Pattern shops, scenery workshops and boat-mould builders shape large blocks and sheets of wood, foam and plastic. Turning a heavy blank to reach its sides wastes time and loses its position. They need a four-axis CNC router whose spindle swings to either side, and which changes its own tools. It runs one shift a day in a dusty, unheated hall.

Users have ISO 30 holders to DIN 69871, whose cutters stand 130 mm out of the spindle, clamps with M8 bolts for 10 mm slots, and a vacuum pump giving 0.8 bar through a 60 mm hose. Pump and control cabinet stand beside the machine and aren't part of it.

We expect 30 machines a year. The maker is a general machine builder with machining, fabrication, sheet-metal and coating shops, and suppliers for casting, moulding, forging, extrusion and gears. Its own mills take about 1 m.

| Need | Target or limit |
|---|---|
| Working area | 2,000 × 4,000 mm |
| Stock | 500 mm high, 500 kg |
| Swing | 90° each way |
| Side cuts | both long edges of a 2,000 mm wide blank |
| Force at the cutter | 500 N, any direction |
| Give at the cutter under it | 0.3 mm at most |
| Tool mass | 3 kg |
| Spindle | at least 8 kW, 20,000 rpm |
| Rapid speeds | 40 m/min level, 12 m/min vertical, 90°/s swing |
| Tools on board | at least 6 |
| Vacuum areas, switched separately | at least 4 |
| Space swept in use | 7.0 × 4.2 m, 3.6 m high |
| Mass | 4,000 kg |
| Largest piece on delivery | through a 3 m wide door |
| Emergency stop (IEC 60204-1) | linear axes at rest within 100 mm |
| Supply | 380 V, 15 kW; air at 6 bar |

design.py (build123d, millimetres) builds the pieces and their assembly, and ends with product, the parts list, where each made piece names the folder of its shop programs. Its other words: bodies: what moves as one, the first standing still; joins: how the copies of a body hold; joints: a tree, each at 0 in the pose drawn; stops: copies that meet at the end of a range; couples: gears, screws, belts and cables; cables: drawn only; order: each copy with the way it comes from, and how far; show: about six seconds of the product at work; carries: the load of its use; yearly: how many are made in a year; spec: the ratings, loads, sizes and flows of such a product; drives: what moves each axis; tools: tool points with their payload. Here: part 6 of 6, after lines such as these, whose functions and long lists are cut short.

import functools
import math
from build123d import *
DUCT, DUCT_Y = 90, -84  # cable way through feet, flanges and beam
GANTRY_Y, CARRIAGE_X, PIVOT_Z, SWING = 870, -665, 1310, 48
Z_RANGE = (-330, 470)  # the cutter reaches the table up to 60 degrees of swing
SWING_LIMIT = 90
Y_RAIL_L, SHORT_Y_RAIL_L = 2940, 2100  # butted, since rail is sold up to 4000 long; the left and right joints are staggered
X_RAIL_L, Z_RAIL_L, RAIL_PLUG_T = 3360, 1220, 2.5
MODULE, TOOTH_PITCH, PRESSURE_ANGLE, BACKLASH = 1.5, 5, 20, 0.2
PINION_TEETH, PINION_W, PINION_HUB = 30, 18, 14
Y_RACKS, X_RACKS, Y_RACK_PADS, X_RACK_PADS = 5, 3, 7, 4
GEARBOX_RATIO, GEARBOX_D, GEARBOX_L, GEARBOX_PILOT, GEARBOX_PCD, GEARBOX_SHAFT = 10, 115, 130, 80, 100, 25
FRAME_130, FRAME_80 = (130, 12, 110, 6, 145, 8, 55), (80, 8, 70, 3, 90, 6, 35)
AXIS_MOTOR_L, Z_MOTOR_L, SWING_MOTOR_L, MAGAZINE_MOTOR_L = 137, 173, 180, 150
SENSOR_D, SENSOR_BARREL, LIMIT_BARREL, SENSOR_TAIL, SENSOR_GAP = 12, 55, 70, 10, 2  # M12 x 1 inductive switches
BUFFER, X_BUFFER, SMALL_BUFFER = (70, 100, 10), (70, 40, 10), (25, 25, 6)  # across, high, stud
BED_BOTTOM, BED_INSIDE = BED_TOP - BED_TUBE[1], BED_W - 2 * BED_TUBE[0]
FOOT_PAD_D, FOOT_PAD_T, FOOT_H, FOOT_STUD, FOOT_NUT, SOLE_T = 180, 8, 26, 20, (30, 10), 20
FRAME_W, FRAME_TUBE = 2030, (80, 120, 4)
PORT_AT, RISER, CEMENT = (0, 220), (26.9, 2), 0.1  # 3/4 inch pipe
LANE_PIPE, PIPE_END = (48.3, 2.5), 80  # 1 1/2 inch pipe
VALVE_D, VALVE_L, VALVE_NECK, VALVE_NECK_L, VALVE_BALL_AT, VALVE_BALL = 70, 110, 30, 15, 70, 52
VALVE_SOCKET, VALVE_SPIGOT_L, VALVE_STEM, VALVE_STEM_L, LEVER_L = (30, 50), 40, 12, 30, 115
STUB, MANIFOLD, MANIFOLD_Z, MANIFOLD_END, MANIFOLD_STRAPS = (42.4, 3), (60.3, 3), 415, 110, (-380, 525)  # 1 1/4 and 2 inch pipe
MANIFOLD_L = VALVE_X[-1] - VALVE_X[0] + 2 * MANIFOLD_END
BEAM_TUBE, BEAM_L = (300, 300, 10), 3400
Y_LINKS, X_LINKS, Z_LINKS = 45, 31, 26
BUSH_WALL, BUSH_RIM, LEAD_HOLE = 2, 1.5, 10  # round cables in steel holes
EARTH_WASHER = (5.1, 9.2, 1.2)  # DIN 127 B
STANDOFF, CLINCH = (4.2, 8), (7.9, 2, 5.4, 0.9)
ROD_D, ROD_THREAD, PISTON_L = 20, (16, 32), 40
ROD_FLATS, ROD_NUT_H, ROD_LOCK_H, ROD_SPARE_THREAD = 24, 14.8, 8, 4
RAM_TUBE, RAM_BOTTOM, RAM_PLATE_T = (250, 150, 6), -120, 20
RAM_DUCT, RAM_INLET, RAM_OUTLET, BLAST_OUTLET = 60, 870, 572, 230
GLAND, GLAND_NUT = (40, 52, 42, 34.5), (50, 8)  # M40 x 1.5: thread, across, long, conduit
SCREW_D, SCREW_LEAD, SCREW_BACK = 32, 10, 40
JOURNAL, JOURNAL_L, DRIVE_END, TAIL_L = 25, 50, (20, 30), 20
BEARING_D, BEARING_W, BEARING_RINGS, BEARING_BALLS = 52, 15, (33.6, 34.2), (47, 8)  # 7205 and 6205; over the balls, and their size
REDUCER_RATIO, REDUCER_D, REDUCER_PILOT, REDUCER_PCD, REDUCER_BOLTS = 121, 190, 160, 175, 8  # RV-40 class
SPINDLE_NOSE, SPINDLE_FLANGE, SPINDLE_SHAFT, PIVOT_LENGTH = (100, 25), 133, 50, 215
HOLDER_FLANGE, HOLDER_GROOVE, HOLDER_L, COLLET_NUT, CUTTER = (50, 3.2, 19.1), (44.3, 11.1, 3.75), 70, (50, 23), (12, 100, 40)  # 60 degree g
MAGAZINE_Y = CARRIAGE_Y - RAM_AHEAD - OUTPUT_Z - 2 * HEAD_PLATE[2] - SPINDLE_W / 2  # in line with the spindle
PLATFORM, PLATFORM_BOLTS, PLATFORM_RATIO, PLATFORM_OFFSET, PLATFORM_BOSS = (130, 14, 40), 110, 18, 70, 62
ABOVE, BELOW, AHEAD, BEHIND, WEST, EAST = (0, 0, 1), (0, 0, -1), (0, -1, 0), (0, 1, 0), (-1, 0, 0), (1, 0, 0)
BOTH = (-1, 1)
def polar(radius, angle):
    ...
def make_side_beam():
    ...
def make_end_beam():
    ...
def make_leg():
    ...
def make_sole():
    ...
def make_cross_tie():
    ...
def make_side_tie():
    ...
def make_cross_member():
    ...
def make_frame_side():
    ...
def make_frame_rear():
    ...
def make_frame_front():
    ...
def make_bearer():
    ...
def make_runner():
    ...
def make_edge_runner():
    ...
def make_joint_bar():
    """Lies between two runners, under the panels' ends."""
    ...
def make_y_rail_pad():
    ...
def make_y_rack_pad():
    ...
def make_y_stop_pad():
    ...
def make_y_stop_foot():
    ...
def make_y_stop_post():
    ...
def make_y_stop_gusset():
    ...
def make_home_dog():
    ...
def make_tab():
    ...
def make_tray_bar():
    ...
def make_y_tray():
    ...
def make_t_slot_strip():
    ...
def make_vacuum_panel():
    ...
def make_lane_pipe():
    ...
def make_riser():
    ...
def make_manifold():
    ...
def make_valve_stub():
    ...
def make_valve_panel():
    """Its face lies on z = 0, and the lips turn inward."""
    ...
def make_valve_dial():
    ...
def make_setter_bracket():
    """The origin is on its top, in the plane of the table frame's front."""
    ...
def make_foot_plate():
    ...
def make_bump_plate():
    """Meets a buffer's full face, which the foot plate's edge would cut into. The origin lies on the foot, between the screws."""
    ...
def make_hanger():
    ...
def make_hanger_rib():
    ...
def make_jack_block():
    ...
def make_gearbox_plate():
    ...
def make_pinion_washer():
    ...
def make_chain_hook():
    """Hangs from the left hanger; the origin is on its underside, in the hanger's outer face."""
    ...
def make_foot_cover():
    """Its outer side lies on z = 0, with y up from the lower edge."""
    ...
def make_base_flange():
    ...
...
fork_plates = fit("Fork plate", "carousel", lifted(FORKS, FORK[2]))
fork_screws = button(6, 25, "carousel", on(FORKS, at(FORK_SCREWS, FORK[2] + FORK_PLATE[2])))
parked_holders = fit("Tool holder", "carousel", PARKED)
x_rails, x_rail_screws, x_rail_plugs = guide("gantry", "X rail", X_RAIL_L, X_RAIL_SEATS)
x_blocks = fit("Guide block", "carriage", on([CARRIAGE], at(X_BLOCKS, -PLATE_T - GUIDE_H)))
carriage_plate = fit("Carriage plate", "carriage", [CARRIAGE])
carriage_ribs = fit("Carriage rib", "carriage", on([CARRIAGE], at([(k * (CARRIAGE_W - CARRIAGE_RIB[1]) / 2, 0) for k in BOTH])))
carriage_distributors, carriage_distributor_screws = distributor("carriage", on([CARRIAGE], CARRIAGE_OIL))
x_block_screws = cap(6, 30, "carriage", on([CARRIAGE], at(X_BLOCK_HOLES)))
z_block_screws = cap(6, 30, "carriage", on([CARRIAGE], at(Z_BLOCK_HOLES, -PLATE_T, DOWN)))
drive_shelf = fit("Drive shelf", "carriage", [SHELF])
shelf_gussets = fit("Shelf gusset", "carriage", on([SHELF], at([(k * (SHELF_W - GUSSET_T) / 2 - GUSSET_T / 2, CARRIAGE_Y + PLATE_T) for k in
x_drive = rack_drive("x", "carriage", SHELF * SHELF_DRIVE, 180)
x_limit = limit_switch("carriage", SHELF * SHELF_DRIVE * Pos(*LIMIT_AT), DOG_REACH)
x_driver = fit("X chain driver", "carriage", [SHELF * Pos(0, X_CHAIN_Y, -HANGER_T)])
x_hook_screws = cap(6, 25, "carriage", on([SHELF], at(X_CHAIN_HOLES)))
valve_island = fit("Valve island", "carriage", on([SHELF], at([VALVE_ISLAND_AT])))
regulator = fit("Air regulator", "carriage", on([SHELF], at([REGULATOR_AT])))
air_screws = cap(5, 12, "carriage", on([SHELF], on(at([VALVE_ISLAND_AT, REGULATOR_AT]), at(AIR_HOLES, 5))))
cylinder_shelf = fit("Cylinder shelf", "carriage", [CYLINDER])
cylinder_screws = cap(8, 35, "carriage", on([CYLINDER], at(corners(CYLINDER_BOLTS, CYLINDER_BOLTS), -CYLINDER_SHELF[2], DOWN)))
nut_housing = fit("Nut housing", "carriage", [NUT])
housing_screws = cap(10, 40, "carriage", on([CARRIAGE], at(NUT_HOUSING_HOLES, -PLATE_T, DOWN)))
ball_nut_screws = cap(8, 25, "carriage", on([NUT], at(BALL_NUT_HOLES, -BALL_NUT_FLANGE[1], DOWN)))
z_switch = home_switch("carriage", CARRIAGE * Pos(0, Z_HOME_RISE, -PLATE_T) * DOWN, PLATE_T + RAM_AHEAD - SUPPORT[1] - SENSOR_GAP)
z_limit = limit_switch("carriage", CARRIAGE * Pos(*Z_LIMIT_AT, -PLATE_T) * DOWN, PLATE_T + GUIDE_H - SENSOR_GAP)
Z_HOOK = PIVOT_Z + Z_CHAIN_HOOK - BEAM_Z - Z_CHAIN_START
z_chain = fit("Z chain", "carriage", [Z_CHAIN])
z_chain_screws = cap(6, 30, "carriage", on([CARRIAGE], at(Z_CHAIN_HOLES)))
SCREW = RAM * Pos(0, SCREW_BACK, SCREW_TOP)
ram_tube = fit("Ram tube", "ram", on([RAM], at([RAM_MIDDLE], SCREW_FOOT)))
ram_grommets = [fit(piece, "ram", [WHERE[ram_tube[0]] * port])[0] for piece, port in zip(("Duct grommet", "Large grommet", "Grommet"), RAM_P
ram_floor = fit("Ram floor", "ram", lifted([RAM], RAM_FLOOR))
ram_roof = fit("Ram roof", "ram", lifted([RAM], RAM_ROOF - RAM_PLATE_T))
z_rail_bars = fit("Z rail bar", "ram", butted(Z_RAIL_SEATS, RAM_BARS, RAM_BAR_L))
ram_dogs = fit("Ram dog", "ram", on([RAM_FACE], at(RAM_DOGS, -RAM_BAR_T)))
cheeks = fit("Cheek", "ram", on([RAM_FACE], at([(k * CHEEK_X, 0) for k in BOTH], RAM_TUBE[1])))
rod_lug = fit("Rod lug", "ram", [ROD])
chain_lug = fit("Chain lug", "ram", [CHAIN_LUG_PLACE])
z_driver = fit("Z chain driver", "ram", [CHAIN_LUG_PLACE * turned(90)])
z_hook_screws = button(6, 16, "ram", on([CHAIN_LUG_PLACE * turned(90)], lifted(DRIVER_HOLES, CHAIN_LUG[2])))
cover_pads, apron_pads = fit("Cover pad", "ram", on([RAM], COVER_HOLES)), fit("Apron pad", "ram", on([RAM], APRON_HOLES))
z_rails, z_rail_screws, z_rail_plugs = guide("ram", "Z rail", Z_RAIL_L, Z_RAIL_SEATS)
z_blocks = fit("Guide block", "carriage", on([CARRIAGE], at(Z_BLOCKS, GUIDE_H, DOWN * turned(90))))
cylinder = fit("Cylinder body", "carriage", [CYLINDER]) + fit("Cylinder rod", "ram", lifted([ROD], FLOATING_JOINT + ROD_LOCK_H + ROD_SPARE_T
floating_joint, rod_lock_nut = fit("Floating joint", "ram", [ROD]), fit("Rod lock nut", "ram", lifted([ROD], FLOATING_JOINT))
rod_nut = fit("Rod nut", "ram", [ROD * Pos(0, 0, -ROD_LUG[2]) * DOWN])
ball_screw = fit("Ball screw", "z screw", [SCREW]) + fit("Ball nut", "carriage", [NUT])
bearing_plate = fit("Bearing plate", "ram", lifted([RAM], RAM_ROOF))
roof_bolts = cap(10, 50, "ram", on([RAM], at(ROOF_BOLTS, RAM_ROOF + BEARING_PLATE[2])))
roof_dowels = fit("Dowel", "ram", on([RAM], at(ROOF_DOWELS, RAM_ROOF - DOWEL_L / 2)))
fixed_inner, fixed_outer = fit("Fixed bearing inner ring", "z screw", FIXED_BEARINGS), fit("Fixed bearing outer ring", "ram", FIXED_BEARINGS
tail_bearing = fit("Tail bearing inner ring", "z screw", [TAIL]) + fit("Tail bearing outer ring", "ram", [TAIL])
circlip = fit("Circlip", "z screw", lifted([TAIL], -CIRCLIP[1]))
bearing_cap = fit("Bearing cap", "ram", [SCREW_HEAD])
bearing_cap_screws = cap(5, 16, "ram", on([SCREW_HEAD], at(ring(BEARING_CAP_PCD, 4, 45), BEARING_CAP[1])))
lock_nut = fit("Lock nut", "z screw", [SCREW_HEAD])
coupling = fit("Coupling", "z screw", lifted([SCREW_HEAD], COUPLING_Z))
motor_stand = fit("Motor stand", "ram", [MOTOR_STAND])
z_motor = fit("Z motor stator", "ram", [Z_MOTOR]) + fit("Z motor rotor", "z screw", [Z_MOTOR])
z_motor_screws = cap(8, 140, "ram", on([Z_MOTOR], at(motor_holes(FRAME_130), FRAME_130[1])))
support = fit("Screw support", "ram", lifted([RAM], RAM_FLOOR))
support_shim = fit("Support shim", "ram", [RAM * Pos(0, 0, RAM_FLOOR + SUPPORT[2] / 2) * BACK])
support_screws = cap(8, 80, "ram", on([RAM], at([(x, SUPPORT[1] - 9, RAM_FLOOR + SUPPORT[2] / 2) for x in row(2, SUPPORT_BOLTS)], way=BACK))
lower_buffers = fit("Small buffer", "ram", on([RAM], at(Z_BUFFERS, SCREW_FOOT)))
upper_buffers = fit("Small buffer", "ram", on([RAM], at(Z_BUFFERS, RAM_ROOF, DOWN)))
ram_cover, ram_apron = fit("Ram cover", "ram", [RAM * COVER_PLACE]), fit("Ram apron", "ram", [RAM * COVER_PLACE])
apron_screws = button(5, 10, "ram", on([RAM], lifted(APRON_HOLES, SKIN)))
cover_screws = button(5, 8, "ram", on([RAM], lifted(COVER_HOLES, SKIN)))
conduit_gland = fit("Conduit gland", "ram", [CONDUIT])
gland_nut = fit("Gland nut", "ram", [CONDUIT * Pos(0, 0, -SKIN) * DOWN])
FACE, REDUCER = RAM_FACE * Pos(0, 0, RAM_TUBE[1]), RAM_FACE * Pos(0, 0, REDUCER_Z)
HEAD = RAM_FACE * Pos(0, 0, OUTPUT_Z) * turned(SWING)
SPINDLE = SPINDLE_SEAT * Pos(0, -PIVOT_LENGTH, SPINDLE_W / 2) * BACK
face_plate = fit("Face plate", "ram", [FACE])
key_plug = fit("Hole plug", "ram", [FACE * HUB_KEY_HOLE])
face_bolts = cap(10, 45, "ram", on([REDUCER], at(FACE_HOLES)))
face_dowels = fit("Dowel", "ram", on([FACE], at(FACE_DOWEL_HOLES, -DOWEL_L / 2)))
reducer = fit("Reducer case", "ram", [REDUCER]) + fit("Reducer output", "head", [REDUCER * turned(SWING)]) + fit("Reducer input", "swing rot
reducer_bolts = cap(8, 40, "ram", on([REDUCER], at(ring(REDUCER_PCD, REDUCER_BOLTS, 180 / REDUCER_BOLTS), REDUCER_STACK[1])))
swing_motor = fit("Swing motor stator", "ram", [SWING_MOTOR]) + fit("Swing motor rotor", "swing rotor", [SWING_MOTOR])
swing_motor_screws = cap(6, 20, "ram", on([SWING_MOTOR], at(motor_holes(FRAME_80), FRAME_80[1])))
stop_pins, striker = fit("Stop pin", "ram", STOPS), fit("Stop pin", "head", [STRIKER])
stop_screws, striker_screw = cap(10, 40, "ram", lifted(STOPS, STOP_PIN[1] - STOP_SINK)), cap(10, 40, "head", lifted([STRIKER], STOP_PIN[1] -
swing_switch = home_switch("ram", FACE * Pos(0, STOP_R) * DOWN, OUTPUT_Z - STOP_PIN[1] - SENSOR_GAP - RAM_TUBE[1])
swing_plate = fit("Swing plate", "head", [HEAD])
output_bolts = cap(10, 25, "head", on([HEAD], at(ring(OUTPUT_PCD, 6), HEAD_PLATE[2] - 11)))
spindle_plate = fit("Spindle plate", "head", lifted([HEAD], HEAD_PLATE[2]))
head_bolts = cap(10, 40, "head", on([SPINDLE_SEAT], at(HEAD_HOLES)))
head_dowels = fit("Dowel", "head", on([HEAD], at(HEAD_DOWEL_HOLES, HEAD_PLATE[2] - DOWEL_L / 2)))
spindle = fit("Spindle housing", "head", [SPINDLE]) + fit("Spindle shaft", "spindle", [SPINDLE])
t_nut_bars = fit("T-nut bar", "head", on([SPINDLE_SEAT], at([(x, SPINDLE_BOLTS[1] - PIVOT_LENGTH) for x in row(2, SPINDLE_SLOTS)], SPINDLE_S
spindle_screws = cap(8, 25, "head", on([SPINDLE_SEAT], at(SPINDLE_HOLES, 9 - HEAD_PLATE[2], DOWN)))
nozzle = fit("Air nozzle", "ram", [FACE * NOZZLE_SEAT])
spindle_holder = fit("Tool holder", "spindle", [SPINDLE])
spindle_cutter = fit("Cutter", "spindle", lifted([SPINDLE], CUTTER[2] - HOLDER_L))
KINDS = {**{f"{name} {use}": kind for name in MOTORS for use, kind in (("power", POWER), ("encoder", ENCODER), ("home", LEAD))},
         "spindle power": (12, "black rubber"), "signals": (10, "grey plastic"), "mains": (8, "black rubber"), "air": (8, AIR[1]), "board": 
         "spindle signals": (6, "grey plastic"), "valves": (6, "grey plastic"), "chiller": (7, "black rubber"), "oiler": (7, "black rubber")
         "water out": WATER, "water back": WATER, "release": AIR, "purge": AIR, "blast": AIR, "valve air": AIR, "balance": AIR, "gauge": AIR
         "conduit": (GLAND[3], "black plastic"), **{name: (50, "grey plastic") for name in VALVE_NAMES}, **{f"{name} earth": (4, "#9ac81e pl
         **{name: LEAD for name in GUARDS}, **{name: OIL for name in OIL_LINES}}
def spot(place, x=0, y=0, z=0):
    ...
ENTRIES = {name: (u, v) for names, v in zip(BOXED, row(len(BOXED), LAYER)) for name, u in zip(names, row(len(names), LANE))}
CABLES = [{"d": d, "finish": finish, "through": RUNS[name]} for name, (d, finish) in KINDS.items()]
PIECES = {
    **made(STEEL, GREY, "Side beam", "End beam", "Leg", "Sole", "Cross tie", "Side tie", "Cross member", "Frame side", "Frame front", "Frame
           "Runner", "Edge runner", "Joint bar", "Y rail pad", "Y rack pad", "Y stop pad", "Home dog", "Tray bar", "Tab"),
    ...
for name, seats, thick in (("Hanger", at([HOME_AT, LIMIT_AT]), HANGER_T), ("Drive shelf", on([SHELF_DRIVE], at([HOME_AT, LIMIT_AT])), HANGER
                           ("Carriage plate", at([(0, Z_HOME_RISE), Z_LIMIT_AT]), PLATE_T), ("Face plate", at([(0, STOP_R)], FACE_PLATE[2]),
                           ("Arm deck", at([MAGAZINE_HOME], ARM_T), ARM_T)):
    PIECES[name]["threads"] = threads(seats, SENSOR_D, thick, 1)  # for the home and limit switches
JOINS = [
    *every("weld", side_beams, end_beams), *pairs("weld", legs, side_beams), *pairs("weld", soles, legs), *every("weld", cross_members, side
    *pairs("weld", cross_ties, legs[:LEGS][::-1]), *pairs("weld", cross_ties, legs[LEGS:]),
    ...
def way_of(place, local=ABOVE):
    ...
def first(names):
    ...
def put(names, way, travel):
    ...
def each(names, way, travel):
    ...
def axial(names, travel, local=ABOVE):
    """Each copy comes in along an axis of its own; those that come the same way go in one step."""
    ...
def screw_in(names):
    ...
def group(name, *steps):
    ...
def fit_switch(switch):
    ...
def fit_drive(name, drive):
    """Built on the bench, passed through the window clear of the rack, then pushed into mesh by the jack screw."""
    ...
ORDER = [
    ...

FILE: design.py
    *put(["@z axis"], AHEAD, 700), *screw_in(x_block_screws), *screw_in(x_hook_screws), *fit_drive("x drive", x_drive), *fit_switch(x_limit),
    *put(valve_island + regulator, ABOVE, 50), *screw_in(air_screws),
    *put(ram_apron, AHEAD, 300), *screw_in(apron_screws),
    *group("ram cover", first(ram_cover), put(conduit_gland, AHEAD, 20), put(gland_nut, BEHIND, 20)), *put(["@ram cover"], AHEAD, 300), *screw_in(cover_screws),
    *put(z_chain + z_driver, WEST, 150), *screw_in(z_chain_screws), *screw_in(z_hook_screws),
    *put(floating_joint, ABOVE, 40), *put(rod_nut, BELOW, 30),
    *group("cylinder", first(cylinder), put(rod_lock_nut, BELOW, 30)), *put(["@cylinder"], ABOVE, 750), *screw_in(cylinder_screws),
    *group("swing plate", first(swing_plate), axial(striker, 20), screw_in(striker_screw), put(head_dowels, AHEAD, 30)), *put(["@swing plate"], AHEAD, 50), *screw_in(output_bolts),
    *group("spindle", first(spindle), axial(t_nut_bars, 230, BEHIND), put(spindle_plate, BEHIND, 30), screw_in(spindle_screws)), *put(["@spindle"], AHEAD, 50), *screw_in(head_bolts),
    *put(nozzle, BELOW, 20),
    *group("magazine", first(arm_deck), put(stub_cap, WEST, 30), put(arm_stub, WEST, 30), put(arm_flanges, WEST, 30), put(arm_webs, ABOVE, 30), put(arm_ribs, ABOVE, 30),
           put(platform, ABOVE, 50), screw_in(platform_screws),
           put(magazine_motor, ABOVE, 50), screw_in(magazine_motor_screws), group("guard", first(guard_lid), put(guard_band, BELOW, 30)), put(["@guard"], BELOW, 50), screw_in(guard_screws),
           fit_switch(magazine_switch), group("disc", first(disc), put(hub, ABOVE, 20), put(index_pin, ABOVE, 20), screw_in(index_screw), put(forks, ABOVE, 20),
                                              put(fork_plates, ABOVE, 20), screw_in(fork_screws), axial(parked_holders, 60, EAST)),
           put(["@disc"], BELOW, 300), screw_in(hub_screws)),
    *put(["@magazine"], EAST, 100),
    *[{"put": half, "path": [[35, 0, 0], [0, k * 1200, 0]]} for names in (arm_washers, arm_bolts) for k, half in zip(BOTH, (names[:2], names[2:]))],
    *axial(spindle_holder, 80, BELOW), *axial(spindle_cutter, 45, BELOW),
    *put(chiller, ABOVE, 50), *put(oiler, ABOVE, 50), *screw_in(stand_screws),
    *group("junction box", first(junction_box), axial(junction_ends, 20, BELOW), axial(standoffs, 20, BELOW), axial(clinch_nuts, 10), axial(sensor_board + terminal_rail, 150), screw_in(board_screws)),
    *put(["@junction box"], WEST, 50), *screw_in(box_screws), *each(entry_plate + box_lug, WEST, 160), *screw_in(box_earth_screw),
    *group("lid", first(junction_lid), axial(lid_stud, 20, BELOW), each(lid_lug + lid_nut + lid_gasket, EAST, 30)), *put(["@lid"], WEST, 40), *screw_in(lid_screws),
    *put(y_chain + y_driver, ABOVE, 40), *screw_in(y_chain_screws), *put(chain_hook, WEST, 200), *screw_in(hook_screws), *screw_in(y_hook_screws),
    *axial(foot_covers, 330, BELOW), *screw_in(foot_cover_screws),
    *put(t_bolts, AHEAD, 200), *put(workpiece, ABOVE, 30), *put(strap_clamps, ABOVE, 60), *put(clamp_nuts, ABOVE, 40),
]


def joint(name, kind, parent, place, **more):
    return {"name": name, "type": kind, "on": parent, "moves": more.pop("moves", name), "at": list(place.position), "axis": list(more.pop("axis", None) or way_of(place)), **more}


def follows(follower, driver, ratio, between):
    return {"follows": follower, "drive": driver, "ratio": ratio, "between": between, "unit": True}


def aim(x, y, z, angle, turns, seconds):
    """The joints' values that bring the cutter's tip to a point, leaning by an angle."""
    down, across = polar(TOOL_REACH, angle)
    return {"move": {"x": x - across - CARRIAGE_X, "y": y - GANTRY_Y - MAGAZINE_Y, "z": z + down - PIVOT_Z, "swing": angle - SWING, "spindle": 360 * turns}, "seconds": seconds}


TOOL_REACH = PIVOT_LENGTH + HOLDER_L + CUTTER[1] - CUTTER[2]
DEGREES_A_MM = 360 / (PINION_TEETH * TOOTH_PITCH)
RACK_AXES = [("left", "gantry", "y", -1, left_drive, y_racks[Y_RACKS - 1]), ("right", "gantry", "y", 1, right_drive, y_racks[Y_RACKS]),
             ("x", "carriage", "x", -1, x_drive, x_racks[-1])]


if __name__ == "__main__":
    assembly = Compound(children=[
        *copies("Side beam", make_side_beam()),  # Side beam
        *copies("End beam", make_end_beam()),  # End beam
        *copies("Leg", make_leg()),  # Leg
        *copies("Sole", make_sole()),  # Sole
        *copies("Levelling foot", make_levelling_foot()),  # Levelling foot
        *copies("Foot nut", nut(FOOT_STUD, *FOOT_NUT)),  # Foot nut
        *copies("Cross tie", make_cross_tie()),  # Cross tie
        *copies("Side tie", make_side_tie()),  # Side tie
        *copies("Cross member", make_cross_member()),  # Cross member
        *copies("Frame side", make_frame_side()),  # Frame side
        *copies("Frame front", make_frame_front()),  # Frame front
        *copies("Frame rear", make_frame_rear()),  # Frame rear
        *copies("Bearer", make_bearer()),  # Bearer
        *copies("Runner", make_runner()),  # Runner

        *copies("Edge runner", make_edge_runner()),  # Edge runner
        *copies("Joint bar", make_joint_bar()),  # Joint bar
        *copies("Y rail pad", make_y_rail_pad()),  # Y rail pad
        *copies("Y rack pad", make_y_rack_pad()),  # Y rack pad
        *copies("Rack", make_rack()),  # Rack
        *copies("Y stop pad", make_y_stop_pad()),  # Y stop pad
        *copies("Y stop foot", make_y_stop_foot()),  # Y stop foot
        *copies("Y stop post", make_y_stop_post()),  # Y stop post
        *copies("Y stop gusset", make_y_stop_gusset()),  # Y stop gusset
        *copies("Buffer", buffer(BUFFER)),  # Buffer
        *copies("Home dog", make_home_dog()),  # Home dog
        *copies("Tray bar", make_tray_bar()),  # Tray bar
        *copies("Y tray", make_y_tray()),  # Y tray
        *copies("Y chain", cable_chain(Y_LINKS, Y_HOOK)),  # Y chain
        *copies("Connector box", make_connector_box()),  # Connector box
        *copies("Earth lug", make_earth_lug()),  # Earth lug
        *copies("Lock washer", washer(*EARTH_WASHER)),  # Lock washer
        *copies("T-slot strip", make_t_slot_strip()),  # T-slot strip
        *copies("Vacuum panel", make_vacuum_panel()),  # Vacuum panel
        *copies("Flanged screw M5x20", make_flanged_screw()),  # Flanged screw M5x20
        *copies("Lane pipe", make_lane_pipe()),  # Lane pipe
        *copies("Lane cap", pipe_cap(LANE_PIPE[0])),  # Lane cap
        *copies("Lane saddle", saddle(LANE_PIPE, RISER)),  # Lane saddle
        *copies("Lane strap", pipe_strap(LANE_PIPE[0], LANE_PIPE[0] / 2)),  # Lane strap
        *copies("Riser", make_riser()),  # Riser
        *copies("Port sleeve", make_port_sleeve()),  # Port sleeve
        *copies("Port plug", make_port_plug()),  # Port plug
        *copies("Tab", make_tab()),  # Tab
        *copies("Valve panel", make_valve_panel()),  # Valve panel
        *copies("Valve body", make_valve_body()),  # Valve body
        *copies("Valve dial", make_valve_dial()),  # Valve dial
        *copies("Valve nut", nut(VALVE_NECK, 40, 8)),  # Valve nut
        *copies("Valve plug", make_valve_plug()),  # Valve plug
        *copies("Valve lever", make_valve_lever()),  # Valve lever
        *copies("Valve stub", make_valve_stub()),  # Valve stub
        *copies("Manifold", make_manifold()),  # Manifold
        *copies("Manifold saddle", saddle(MANIFOLD, STUB)),  # Manifold saddle
        *copies("Manifold strap", pipe_strap(MANIFOLD[0], BED_BOTTOM - MANIFOLD_Z)),  # Manifold strap
        *copies("Manifold cap", pipe_cap(MANIFOLD[0])),  # Manifold cap
        *copies("Suction elbow", make_suction_elbow()),  # Suction elbow
        *copies("Gauge nipple", make_gauge_nipple()),  # Gauge nipple
        *copies("Vacuum gauge", make_vacuum_gauge()),  # Vacuum gauge
        *copies("Setter bracket", make_setter_bracket()),  # Setter bracket
        *copies("Tool setter", make_tool_setter()),  # Tool setter
        *copies("Grommet", bush(LEAD_HOLE, FRAME_TUBE[2] + 1)),  # Grommet
        *copies("Workpiece", make_workpiece()),  # Workpiece
        *copies("T-bolt", make_t_bolt()),  # T-bolt
        *copies("Strap clamp", make_strap_clamp()),  # Strap clamp
        *copies("Nut M8", nut(8, 13, 6.8)),  # Nut M8
        *copies("Y rail", rail(Y_RAIL_L)),  # Y rail
        *copies("Short Y rail", rail(SHORT_Y_RAIL_L)),  # Short Y rail
        *copies("Rail plug", make_rail_plug()),  # Rail plug
        *copies("Guide block", make_guide_block()),  # Guide block
        *copies("Foot plate", make_foot_plate()),  # Foot plate
        *copies("Bump plate", make_bump_plate()),  # Bump plate
        *copies("Duct grommet", bush(DUCT, BEAM_TUBE[2] + 1)),  # Duct grommet
        *copies("Hanger", make_hanger()),  # Hanger
        *copies("Hanger rib", make_hanger_rib()),  # Hanger rib
        *copies("Gearbox plate", make_gearbox_plate()),  # Gearbox plate
        *copies("Gearbox case", make_gearbox_case()),  # Gearbox case
        *copies("Gearbox output", make_gearbox_output()),  # Gearbox output
        *copies("Gearbox input", make_gearbox_input()),  # Gearbox input
        *copies("Pinion", make_pinion()),  # Pinion
        *copies("Pinion washer", make_pinion_washer()),  # Pinion washer
        *copies("Axis motor stator", servo_stator(FRAME_130, AXIS_MOTOR_L)),  # Axis motor stator
        *copies("Axis motor rotor", servo_rotor(FRAME_130, AXIS_MOTOR_L)),  # Axis motor rotor
        *copies("Washer M10", washer(10.5, 20, 2)),  # Washer M10
        *copies("Jack block", make_jack_block()),  # Jack block
        *copies("Proximity switch", proximity_switch(SENSOR_BARREL)),  # Proximity switch
        *copies("Limit switch", proximity_switch(LIMIT_BARREL)),  # Limit switch
        *copies("Switch nut", nut(SENSOR_D, 18, 6)),  # Switch nut
        *copies("Oil distributor", make_oil_distributor()),  # Oil distributor
        *copies("Chain hook", make_chain_hook()),  # Chain hook
        *copies("Y chain driver", make_chain_driver()),  # Y chain driver
        *copies("Foot cover", make_foot_cover()),  # Foot cover
        *copies("Base flange", make_base_flange()),  # Base flange
        *copies("Dowel", make_dowel()),  # Dowel
        *copies("Left upright", make_left_upright()),  # Left upright
        *copies("Right upright", make_right_upright()),  # Right upright
        *copies("Stop box", make_stop_box()),  # Stop box
        *copies("Stop box lid", make_stop_box_lid()),  # Stop box lid
        *copies("Stop button", make_stop_button()),  # Stop button
        *copies("Base gusset", make_base_gusset()),  # Base gusset
        *copies("Cap gusset", make_cap_gusset()),  # Cap gusset
        *copies("Cap flange", make_cap_flange()),  # Cap flange
        *copies("Beam pad", make_beam_pad()),  # Beam pad
        *copies("Beam", make_beam()),  # Beam
        *copies("Beam rib", make_beam_rib()),  # Beam rib
        *copies("Cable tube", make_cable_tube()),  # Cable tube
        *copies("Hand hole cover", make_hand_hole_cover()),  # Hand hole cover
        *copies("Beam end", make_beam_end()),  # Beam end
        *copies("Horn heel", make_horn_heel()),  # Horn heel
        *copies("X buffer", buffer(X_BUFFER)),  # X buffer
        *copies("X rail pad", make_x_rail_pad()),  # X rail pad
        *copies("X rack pad", make_x_rack_pad()),  # X rack pad
        *copies("Gantry dog", make_home_dog()),  # Gantry dog
        *copies("Gantry tray bar", make_tray_bar()),  # Gantry tray bar
        *copies("X tray", make_x_tray()),  # X tray
        *copies("X chain", cable_chain(X_LINKS, X_HOOK)),  # X chain
        *copies("Chiller bracket", make_chiller_bracket()),  # Chiller bracket
        *copies("Chiller shelf", make_chiller_shelf()),  # Chiller shelf
        *copies("Chiller case", make_chiller_case()),  # Chiller case
        *copies("Chiller bezel", make_chiller_bezel()),  # Chiller bezel
        *copies("Chiller display", make_chiller_display()),  # Chiller display
        *copies("Chiller door", make_chiller_door()),  # Chiller door
        *copies("Oiler", make_oiler()),  # Oiler
        *copies("Junction box", make_junction_box()),  # Junction box
        *copies("Junction end", make_junction_end()),  # Junction end
        *copies("Entry plate", make_entry_plate([(place, KINDS[name][0]) for name, place in ENTRIES.items()])),  # Entry plate
        *copies("Large grommet", bush(RAM_DUCT, RAM_TUBE[2] + 1)),  # Large grommet
        *copies("Standoff", washer(3, *STANDOFF)),  # Standoff
        *copies("Clinch nut", make_clinch_nut()),  # Clinch nut
        *copies("Sensor board", make_sensor_board()),  # Sensor board
        *copies("Terminal rail", make_terminal_rail()),  # Terminal rail
        *copies("Junction lid", make_junction_lid()),  # Junction lid
        *copies("Lid gasket", make_lid_gasket()),  # Lid gasket
        *copies("Earth stud", make_earth_stud()),  # Earth stud
        *copies("Nut M5", nut(5, 8, 4.7)),  # Nut M5
        *copies("Arm pad", make_arm_pad()),  # Arm pad
        *copies("Arm flange", make_arm_flange()),  # Arm flange
        *copies("Arm stub", make_arm_stub()),  # Arm stub
        *copies("Stub cap", make_stub_cap()),  # Stub cap
        *copies("Washer M12", washer(13, 24, 2.5)),  # Washer M12
        *copies("Arm deck", make_arm_deck()),  # Arm deck
        *copies("Arm web", make_arm_web()),  # Arm web
        *copies("Arm rib", make_arm_rib()),  # Arm rib
        *copies("Guard lid", make_guard_lid()),  # Guard lid
        *copies("Guard band", make_guard_band()),  # Guard band
        *copies("Platform case", make_platform_case()),  # Platform case
        *copies("Platform output", make_platform_output()),  # Platform output
        *copies("Platform input", make_platform_input()),  # Platform input
        *copies("Magazine motor stator", servo_stator(FRAME_80, MAGAZINE_MOTOR_L)),  # Magazine motor stator
        *copies("Magazine motor rotor", servo_rotor(FRAME_80, MAGAZINE_MOTOR_L)),  # Magazine motor rotor
        *copies("Carousel hub", make_carousel_hub()),  # Carousel hub
        *copies("Carousel disc", make_carousel_disc()),  # Carousel disc
        *copies("Index pin", make_index_pin()),  # Index pin
        *copies("Tool fork", make_tool_fork()),  # Tool fork
        *copies("Fork plate", make_fork_plate()),  # Fork plate
        *copies("Tool holder", make_tool_holder()),  # Tool holder
        *copies("X rail", rail(X_RAIL_L)),  # X rail
        *copies("Carriage plate", make_carriage_plate()),  # Carriage plate
        *copies("Carriage rib", make_carriage_rib()),  # Carriage rib
        *copies("Drive shelf", make_drive_shelf()),  # Drive shelf
        *copies("Shelf gusset", make_shelf_gusset()),  # Shelf gusset
        *copies("X chain driver", make_chain_driver()),  # X chain driver
        *copies("Valve island", make_valve_island()),  # Valve island
        *copies("Air regulator", make_air_regulator()),  # Air regulator
        *copies("Cylinder shelf", make_cylinder_shelf()),  # Cylinder shelf
        *copies("Nut housing", make_nut_housing()),  # Nut housing
        *copies("Z chain", cable_chain(Z_LINKS, Z_HOOK)),  # Z chain
        *copies("Ram tube", make_ram_tube()),  # Ram tube
        *copies("Ram floor", make_ram_floor()),  # Ram floor
        *copies("Ram roof", make_ram_roof()),  # Ram roof
        *copies("Z rail bar", make_z_rail_bar()),  # Z rail bar
        *copies("Ram dog", make_ram_dog()),  # Ram dog
        *copies("Cheek", make_cheek()),  # Cheek
        *copies("Rod lug", make_rod_lug()),  # Rod lug
        *copies("Chain lug", make_chain_lug()),  # Chain lug
        *copies("Z chain driver", make_chain_driver()),  # Z chain driver
        *copies("Cover pad", make_cover_pad()),  # Cover pad
        *copies("Apron pad", make_apron_pad()),  # Apron pad
        *copies("Z rail", rail(Z_RAIL_L)),  # Z rail
        *copies("Cylinder body", make_cylinder_body()),  # Cylinder body
        *copies("Cylinder rod", make_cylinder_rod()),  # Cylinder rod
        *copies("Floating joint", make_floating_joint()),  # Floating joint
        *copies("Rod lock nut", nut(ROD_THREAD[0], ROD_FLATS, ROD_LOCK_H)),  # Rod lock nut
        *copies("Rod nut", nut(ROD_THREAD[0], ROD_FLATS, ROD_NUT_H)),  # Rod nut
        *copies("Ball screw", make_ball_screw()),  # Ball screw
        *copies("Ball nut", make_ball_nut()),  # Ball nut
        *copies("Bearing plate", make_bearing_plate()),  # Bearing plate
        *copies("Fixed bearing inner ring", washer(JOURNAL, BEARING_RINGS[0], BEARING_W)),  # Fixed bearing inner ring
        *copies("Fixed bearing outer ring", washer(BEARING_RINGS[1], BEARING_D, BEARING_W)),  # Fixed bearing outer ring
        *copies("Tail bearing inner ring", make_tail_inner_ring()),  # Tail bearing inner ring
        *copies("Tail bearing outer ring", make_tail_outer_ring()),  # Tail bearing outer ring
        *copies("Circlip", make_circlip()),  # Circlip
        *copies("Bearing cap", make_bearing_cap()),  # Bearing cap
        *copies("Lock nut", make_lock_nut()),  # Lock nut
        *copies("Coupling", make_coupling()),  # Coupling
        *copies("Motor stand", make_motor_stand()),  # Motor stand
        *copies("Z motor stator", servo_stator(FRAME_130, Z_MOTOR_L)),  # Z motor stator
        *copies("Z motor rotor", servo_rotor(FRAME_130, Z_MOTOR_L)),  # Z motor rotor
        *copies("Screw support", make_screw_support()),  # Screw support
        *copies("Support shim", make_support_shim()),  # Support shim
        *copies("Small buffer", buffer(SMALL_BUFFER)),  # Small buffer
        *copies("Ram cover", make_ram_cover()),  # Ram cover
        *copies("Ram apron", make_ram_apron()),  # Ram apron
        *copies("Conduit gland", make_conduit_gland()),  # Conduit gland
        *copies("Gland nut", nut(GLAND[0], *GLAND_NUT)),  # Gland nut
        *copies("Face plate", make_face_plate()),  # Face plate
        *copies("Hole plug", make_hole_plug()),  # Hole plug
        *copies("Reducer case", make_reducer_case()),  # Reducer case
        *copies("Reducer output", make_reducer_output()),  # Reducer output
        *copies("Reducer input", make_reducer_input()),  # Reducer input
        *copies("Swing motor stator", servo_stator(FRAME_80, SWING_MOTOR_L)),  # Swing motor stator
        *copies("Swing motor rotor", servo_rotor(FRAME_80, SWING_MOTOR_L)),  # Swing motor rotor
        *copies("Stop pin", make_stop_pin()),  # Stop pin
        *copies("Swing plate", make_swing_plate()),  # Swing plate
        *copies("Spindle plate", make_spindle_plate()),  # Spindle plate
        *copies("Spindle housing", make_spindle_housing()),  # Spindle housing
        *copies("Spindle shaft", make_spindle_shaft()),  # Spindle shaft
        *copies("T-nut bar", make_t_nut_bar()),  # T-nut bar
        *copies("Air nozzle", make_air_nozzle()),  # Air nozzle
        *copies("Cutter", make_cutter()),  # Cutter
        *copies("Button screw M3x6", button_screw(3, 6)),  # Button screw M3x6
        *copies("Button screw M4x8", button_screw(4, 8)),  # Button screw M4x8
        *copies("Button screw M4x10", button_screw(4, 10)),  # Button screw M4x10
        *copies("Button screw M5x8", button_screw(5, 8)),  # Button screw M5x8
        *copies("Button screw M5x10", button_screw(5, 10)),  # Button screw M5x10
        *copies("Button screw M5x12", button_screw(5, 12)),  # Button screw M5x12
        *copies("Button screw M6x8", button_screw(6, 8)),  # Button screw M6x8
        *copies("Button screw M6x10", button_screw(6, 10)),  # Button screw M6x10
        *copies("Button screw M6x12", button_screw(6, 12)),  # Button screw M6x12
        *copies("Button screw M6x16", button_screw(6, 16)),  # Button screw M6x16
        *copies("Button screw M6x25", button_screw(6, 25)),  # Button screw M6x25
        *copies("Button screw M8x20", button_screw(8, 20)),  # Button screw M8x20
        *copies("Cap screw M5x12", cap_screw(5, 12)),  # Cap screw M5x12
        *copies("Cap screw M5x16", cap_screw(5, 16)),  # Cap screw M5x16
        *copies("Cap screw M6x16", cap_screw(6, 16)),  # Cap screw M6x16
        *copies("Cap screw M6x20", cap_screw(6, 20)),  # Cap screw M6x20
        *copies("Cap screw M6x25", cap_screw(6, 25)),  # Cap screw M6x25
        *copies("Cap screw M6x30", cap_screw(6, 30)),  # Cap screw M6x30
        *copies("Cap screw M8x20", cap_screw(8, 20)),  # Cap screw M8x20
        *copies("Cap screw M8x25", cap_screw(8, 25)),  # Cap screw M8x25
        *copies("Cap screw M8x35", cap_screw(8, 35)),  # Cap screw M8x35
        *copies("Cap screw M8x40", cap_screw(8, 40)),  # Cap screw M8x40
        *copies("Cap screw M8x80", cap_screw(8, 80)),  # Cap screw M8x80
        *copies("Cap screw M8x120", cap_screw(8, 120)),  # Cap screw M8x120
        *copies("Cap screw M8x140", cap_screw(8, 140)),  # Cap screw M8x140
        *copies("Cap screw M10x25", cap_screw(10, 25)),  # Cap screw M10x25
        *copies("Cap screw M10x30", cap_screw(10, 30)),  # Cap screw M10x30
        *copies("Cap screw M10x40", cap_screw(10, 40)),  # Cap screw M10x40
        *copies("Cap screw M10x45", cap_screw(10, 45)),  # Cap screw M10x45
        *copies("Cap screw M10x50", cap_screw(10, 50)),  # Cap screw M10x50
        *copies("Cap screw M12x30", cap_screw(12, 30)),  # Cap screw M12x30
        *copies("Cap screw M12x35", cap_screw(12, 35)),  # Cap screw M12x35
        *copies("Cap screw M16x40", cap_screw(16, 40)),  # Cap screw M16x40
        *copies("Hex screw M8x50", hex_screw(8, 50)),  # Hex screw M8x50
        *copies("Hex screw M12x35", hex_screw(12, 35)),  # Hex screw M12x35
    ])

product = {
    "name": "4-axis CNC router 2000 x 4000 with swing spindle",
    "yearly": 30,
    "pieces": PIECES,

    "bodies": BODIES,
    "joins": JOINS,
    "joints": [
        joint("y", "slide", "bed", WHERE[y_blocks[1]], moves="gantry", axis=BEHIND, range=list(Y_RANGE)),
        joint("x", "slide", "gantry", WHERE[x_blocks[0]], moves="carriage", axis=EAST, range=list(X_RANGE), after={"z": 460}),  # lifted over the work and the magazine
        joint("z", "slide", "carriage", WHERE[z_blocks[0]], moves="ram", axis=ABOVE, range=list(Z_RANGE), after={"swing": 80 - SWING}),  # over the table, its lowest part needs the head swung
        joint("swing", "hinge", "ram", HEAD, moves="head", range=[-SWING_LIMIT - SWING, SWING_LIMIT - SWING]),
        joint("spindle", "hinge", "head", SPINDLE),
        joint("carousel", "hinge", "gantry", CAROUSEL),
        *[joint(f"{name} {part}", "hinge", body, drive["frame"]) for name, body, _, _, drive, _ in RACK_AXES for part in ("pinion", "rotor")],
        joint("z screw", "hinge", "ram", SCREW),
        joint("swing rotor", "hinge", "ram", REDUCER),
        joint("magazine rotor", "hinge", "gantry", MAGAZINE_MOTOR),
        *[joint(name, "hinge", "bed", place, range=[-90, 0], holds_by=[plug, body]) for name, place, plug, body in zip(VALVE_NAMES, VALVES, valve_plugs, valve_bodies)],
    ],
    "couples": [
        *[{"follows": f"{name} pinion", "drive": axis, "ratio": sense * DEGREES_A_MM, "between": [drive["pinion"][0], rack]} for name, _, axis, sense, drive, rack in RACK_AXES],
        *[follows(f"{name} rotor", f"{name} pinion", GEARBOX_RATIO, drive["gearbox"][:0:-1]) for name, _, _, _, drive, _ in RACK_AXES],
        follows("z screw", "z", 360 / SCREW_LEAD, ball_screw),
        follows("swing rotor", "swing", REDUCER_RATIO, reducer[:0:-1]),
        follows("magazine rotor", "carousel", -PLATFORM_RATIO, platform[:0:-1]),
    ],
    "stops": [
        {"joint": "y", "at": Y_RANGE[0], "between": [bump_plates[2], y_buffers[0]]}, {"joint": "y", "at": Y_RANGE[1], "between": [bump_plates[0], y_buffers[2]]},
        {"joint": "x", "at": X_RANGE[0], "between": [shelf_gussets[0], x_buffers[0]]}, {"joint": "x", "at": X_RANGE[1], "between": [shelf_gussets[1], x_buffers[1]]},
        {"joint": "z", "at": Z_RANGE[0], "between": [upper_buffers[0], nut_housing[0]]}, {"joint": "z", "at": Z_RANGE[1], "between": [lower_buffers[0], nut_housing[0]]},
    ],
    "drives": [
        # Rated forces hold to half of the top speed on Y and X, and the spindle's torque to 12000 rpm; above that the power is constant
        {"joint": "y", "by": left_drive["motor"], "rated": 4300, "peak": 11300, "speed": 750},  # the left motor is named for both, which give 2150 each
        {"joint": "x", "by": x_drive["motor"], "rated": 2150, "peak": 5650, "speed": 750},
        {"joint": "z", "by": z_motor, "rated": 3050, "peak": 8000, "speed": 250, "brake": True},
        {"joint": "swing", "by": swing_motor, "rated": 230, "peak": 690, "speed": 120, "brake": True},
        {"joint": "spindle", "by": spindle, "rated": 7.2, "peak": 8.6, "speed": 144000},
        {"joint": "carousel", "by": magazine_motor, "rated": 38, "peak": 60, "speed": 180},
    ],
    "tools": [{"on": spindle[1], "at": list((SPINDLE * Pos(0, 0, PIVOT_LENGTH - TOOL_REACH)).position), "payload_kg": 3}],
    "carries": [{"on": strips, "newtons": 5000}],
    # Supply, from the cabinet: 380 V 3-phase 32 A for the drives; 230 V 6 A for chiller and oiler ("mains"); 24 V 6.5 A for brakes, valves and switches; air at 6 bar.
    # Left Y, right Y, X and Z motors: one 1 kW servo drive each, 3.5 A rated and 8.5 A peak, by "<axis> power" (4 x 1.5 mm2, 16 A) and "<axis> encoder".
    # Swing and magazine motors: one 1 kW servo drive each, 2.6 A rated and 7.8 A peak, by the same two cables.
    # Z and swing brakes: 24 V 0.4 A each from the drive's brake relay, by a pair in "z power" and "swing power"; they close without power.
    # The swing motor's encoder is absolute, with its battery in the drive, so the head needs no search; "swing home" only proves it upright.
    # Spindle: 11 kW inverter, 22 A peak, by "spindle power" (4 x 4 mm2, 32 A); its clamp and thermal switches by "spindle signals" to the terminal rail.
    # Six home switches: 24 V 10 mA each by "<axis> home" from the sensor board (fused 0.5 A), then "board" and "signals" to the controller's inputs.
    # Three limit switches (NC), each with a dog at both ends of its axis: 24 V 10 mA each by "<axis> limit" to the terminal rail, then "signals" to the stop relay.
    # Chiller's flow switch, oiler's level switch, air pressure switch: inputs, by "flow", "level" and "pressure". Without water or air the spindle and the tool change are locked out.
    # Release, purge and blast valves: 24 V 0.13 A each from the controller's outputs, by "signals" and "valves". Tool setter: an input, by "setter".
    # Earth: "bed earth" from the connector box; "gantry earth" and "lid earth" from the terminal rail, which "mains" earths; carriage, ram and head by their motors' cables.
    # Each supply has its breaker in the cabinet, and each drive trips on its motor's overload. The 24 V branch that feeds the thin cores of "signals" is fused there at 1 A.
    # Stop buttons: one on the cabinet and one on each upright, in series on two channels by "left stop", "right stop" and "signals" (25 x 0.25 mm2) to the stop relay.
    # A button or a limit switch makes a category 1 stop (IEC 60204-1): the drives brake at peak torque into their resistors, the gantry within 60 mm, and the inverter brakes the spindle.
    # Then the relay drops their contactors, both brakes close, and each drive shorts its motor's windings, as it does when the supply fails.
    # Sockets of the connector box: spindle 4 of 6 poles; motors, brakes and "mains" 31 of 32; encoders with their screens 42 of 72; "signals" and "setter" 27 of 40.
    # Keep-out zone in the controller: no part of the head or its tool goes right of x = 1370 below z = 1530, except upright to change a tool.
    # Power limit in the controller: the spindle gives 9 kW at most, and all motors together 11.2 kW, which leaves the others 2.2 kW at the spindle's full power.
    "cables": CABLES,
    "order": ORDER,
    "show": [
        aim(-275, 160, 1050, SWING, 1, 0.5), aim(-275, 440, 1050, SWING, 3, 0.7), aim(-170, 440, 1140, 0, 4, 0.6), aim(-170, 160, 1050, 0, 6, 0.7),
        aim(120, 160, 1200, -45, 7, 0.6), aim(-42, 160, 950, -80, 8, 0.7), aim(-42, 440, 950, -80, 10, 0.7),
        {"move": {**aim(1200, 2500, 1420, 0, 11, 0)["move"], "carousel": 180}, "seconds": 2.2},
    ],
    "spec": {
        "grams": 3300000,
        "volts": 380, "watts": 15000,
        "flows": [{"of": "air", "bar": 0.8, "in": list(spot(VALVES[0], z=5 - VALVE_L - VALVE_SPIGOT_L)), "out": list(spot(MANIFOLD_PLACE, 0, MANIFOLD[0], MANIFOLD_L + MANIFOLD[0] / 2 + 10)),
                   "open": {VALVE_NAMES[0]: 0}, "shut": {VALVE_NAMES[0]: -90}, "bore": 25}],
    },
}
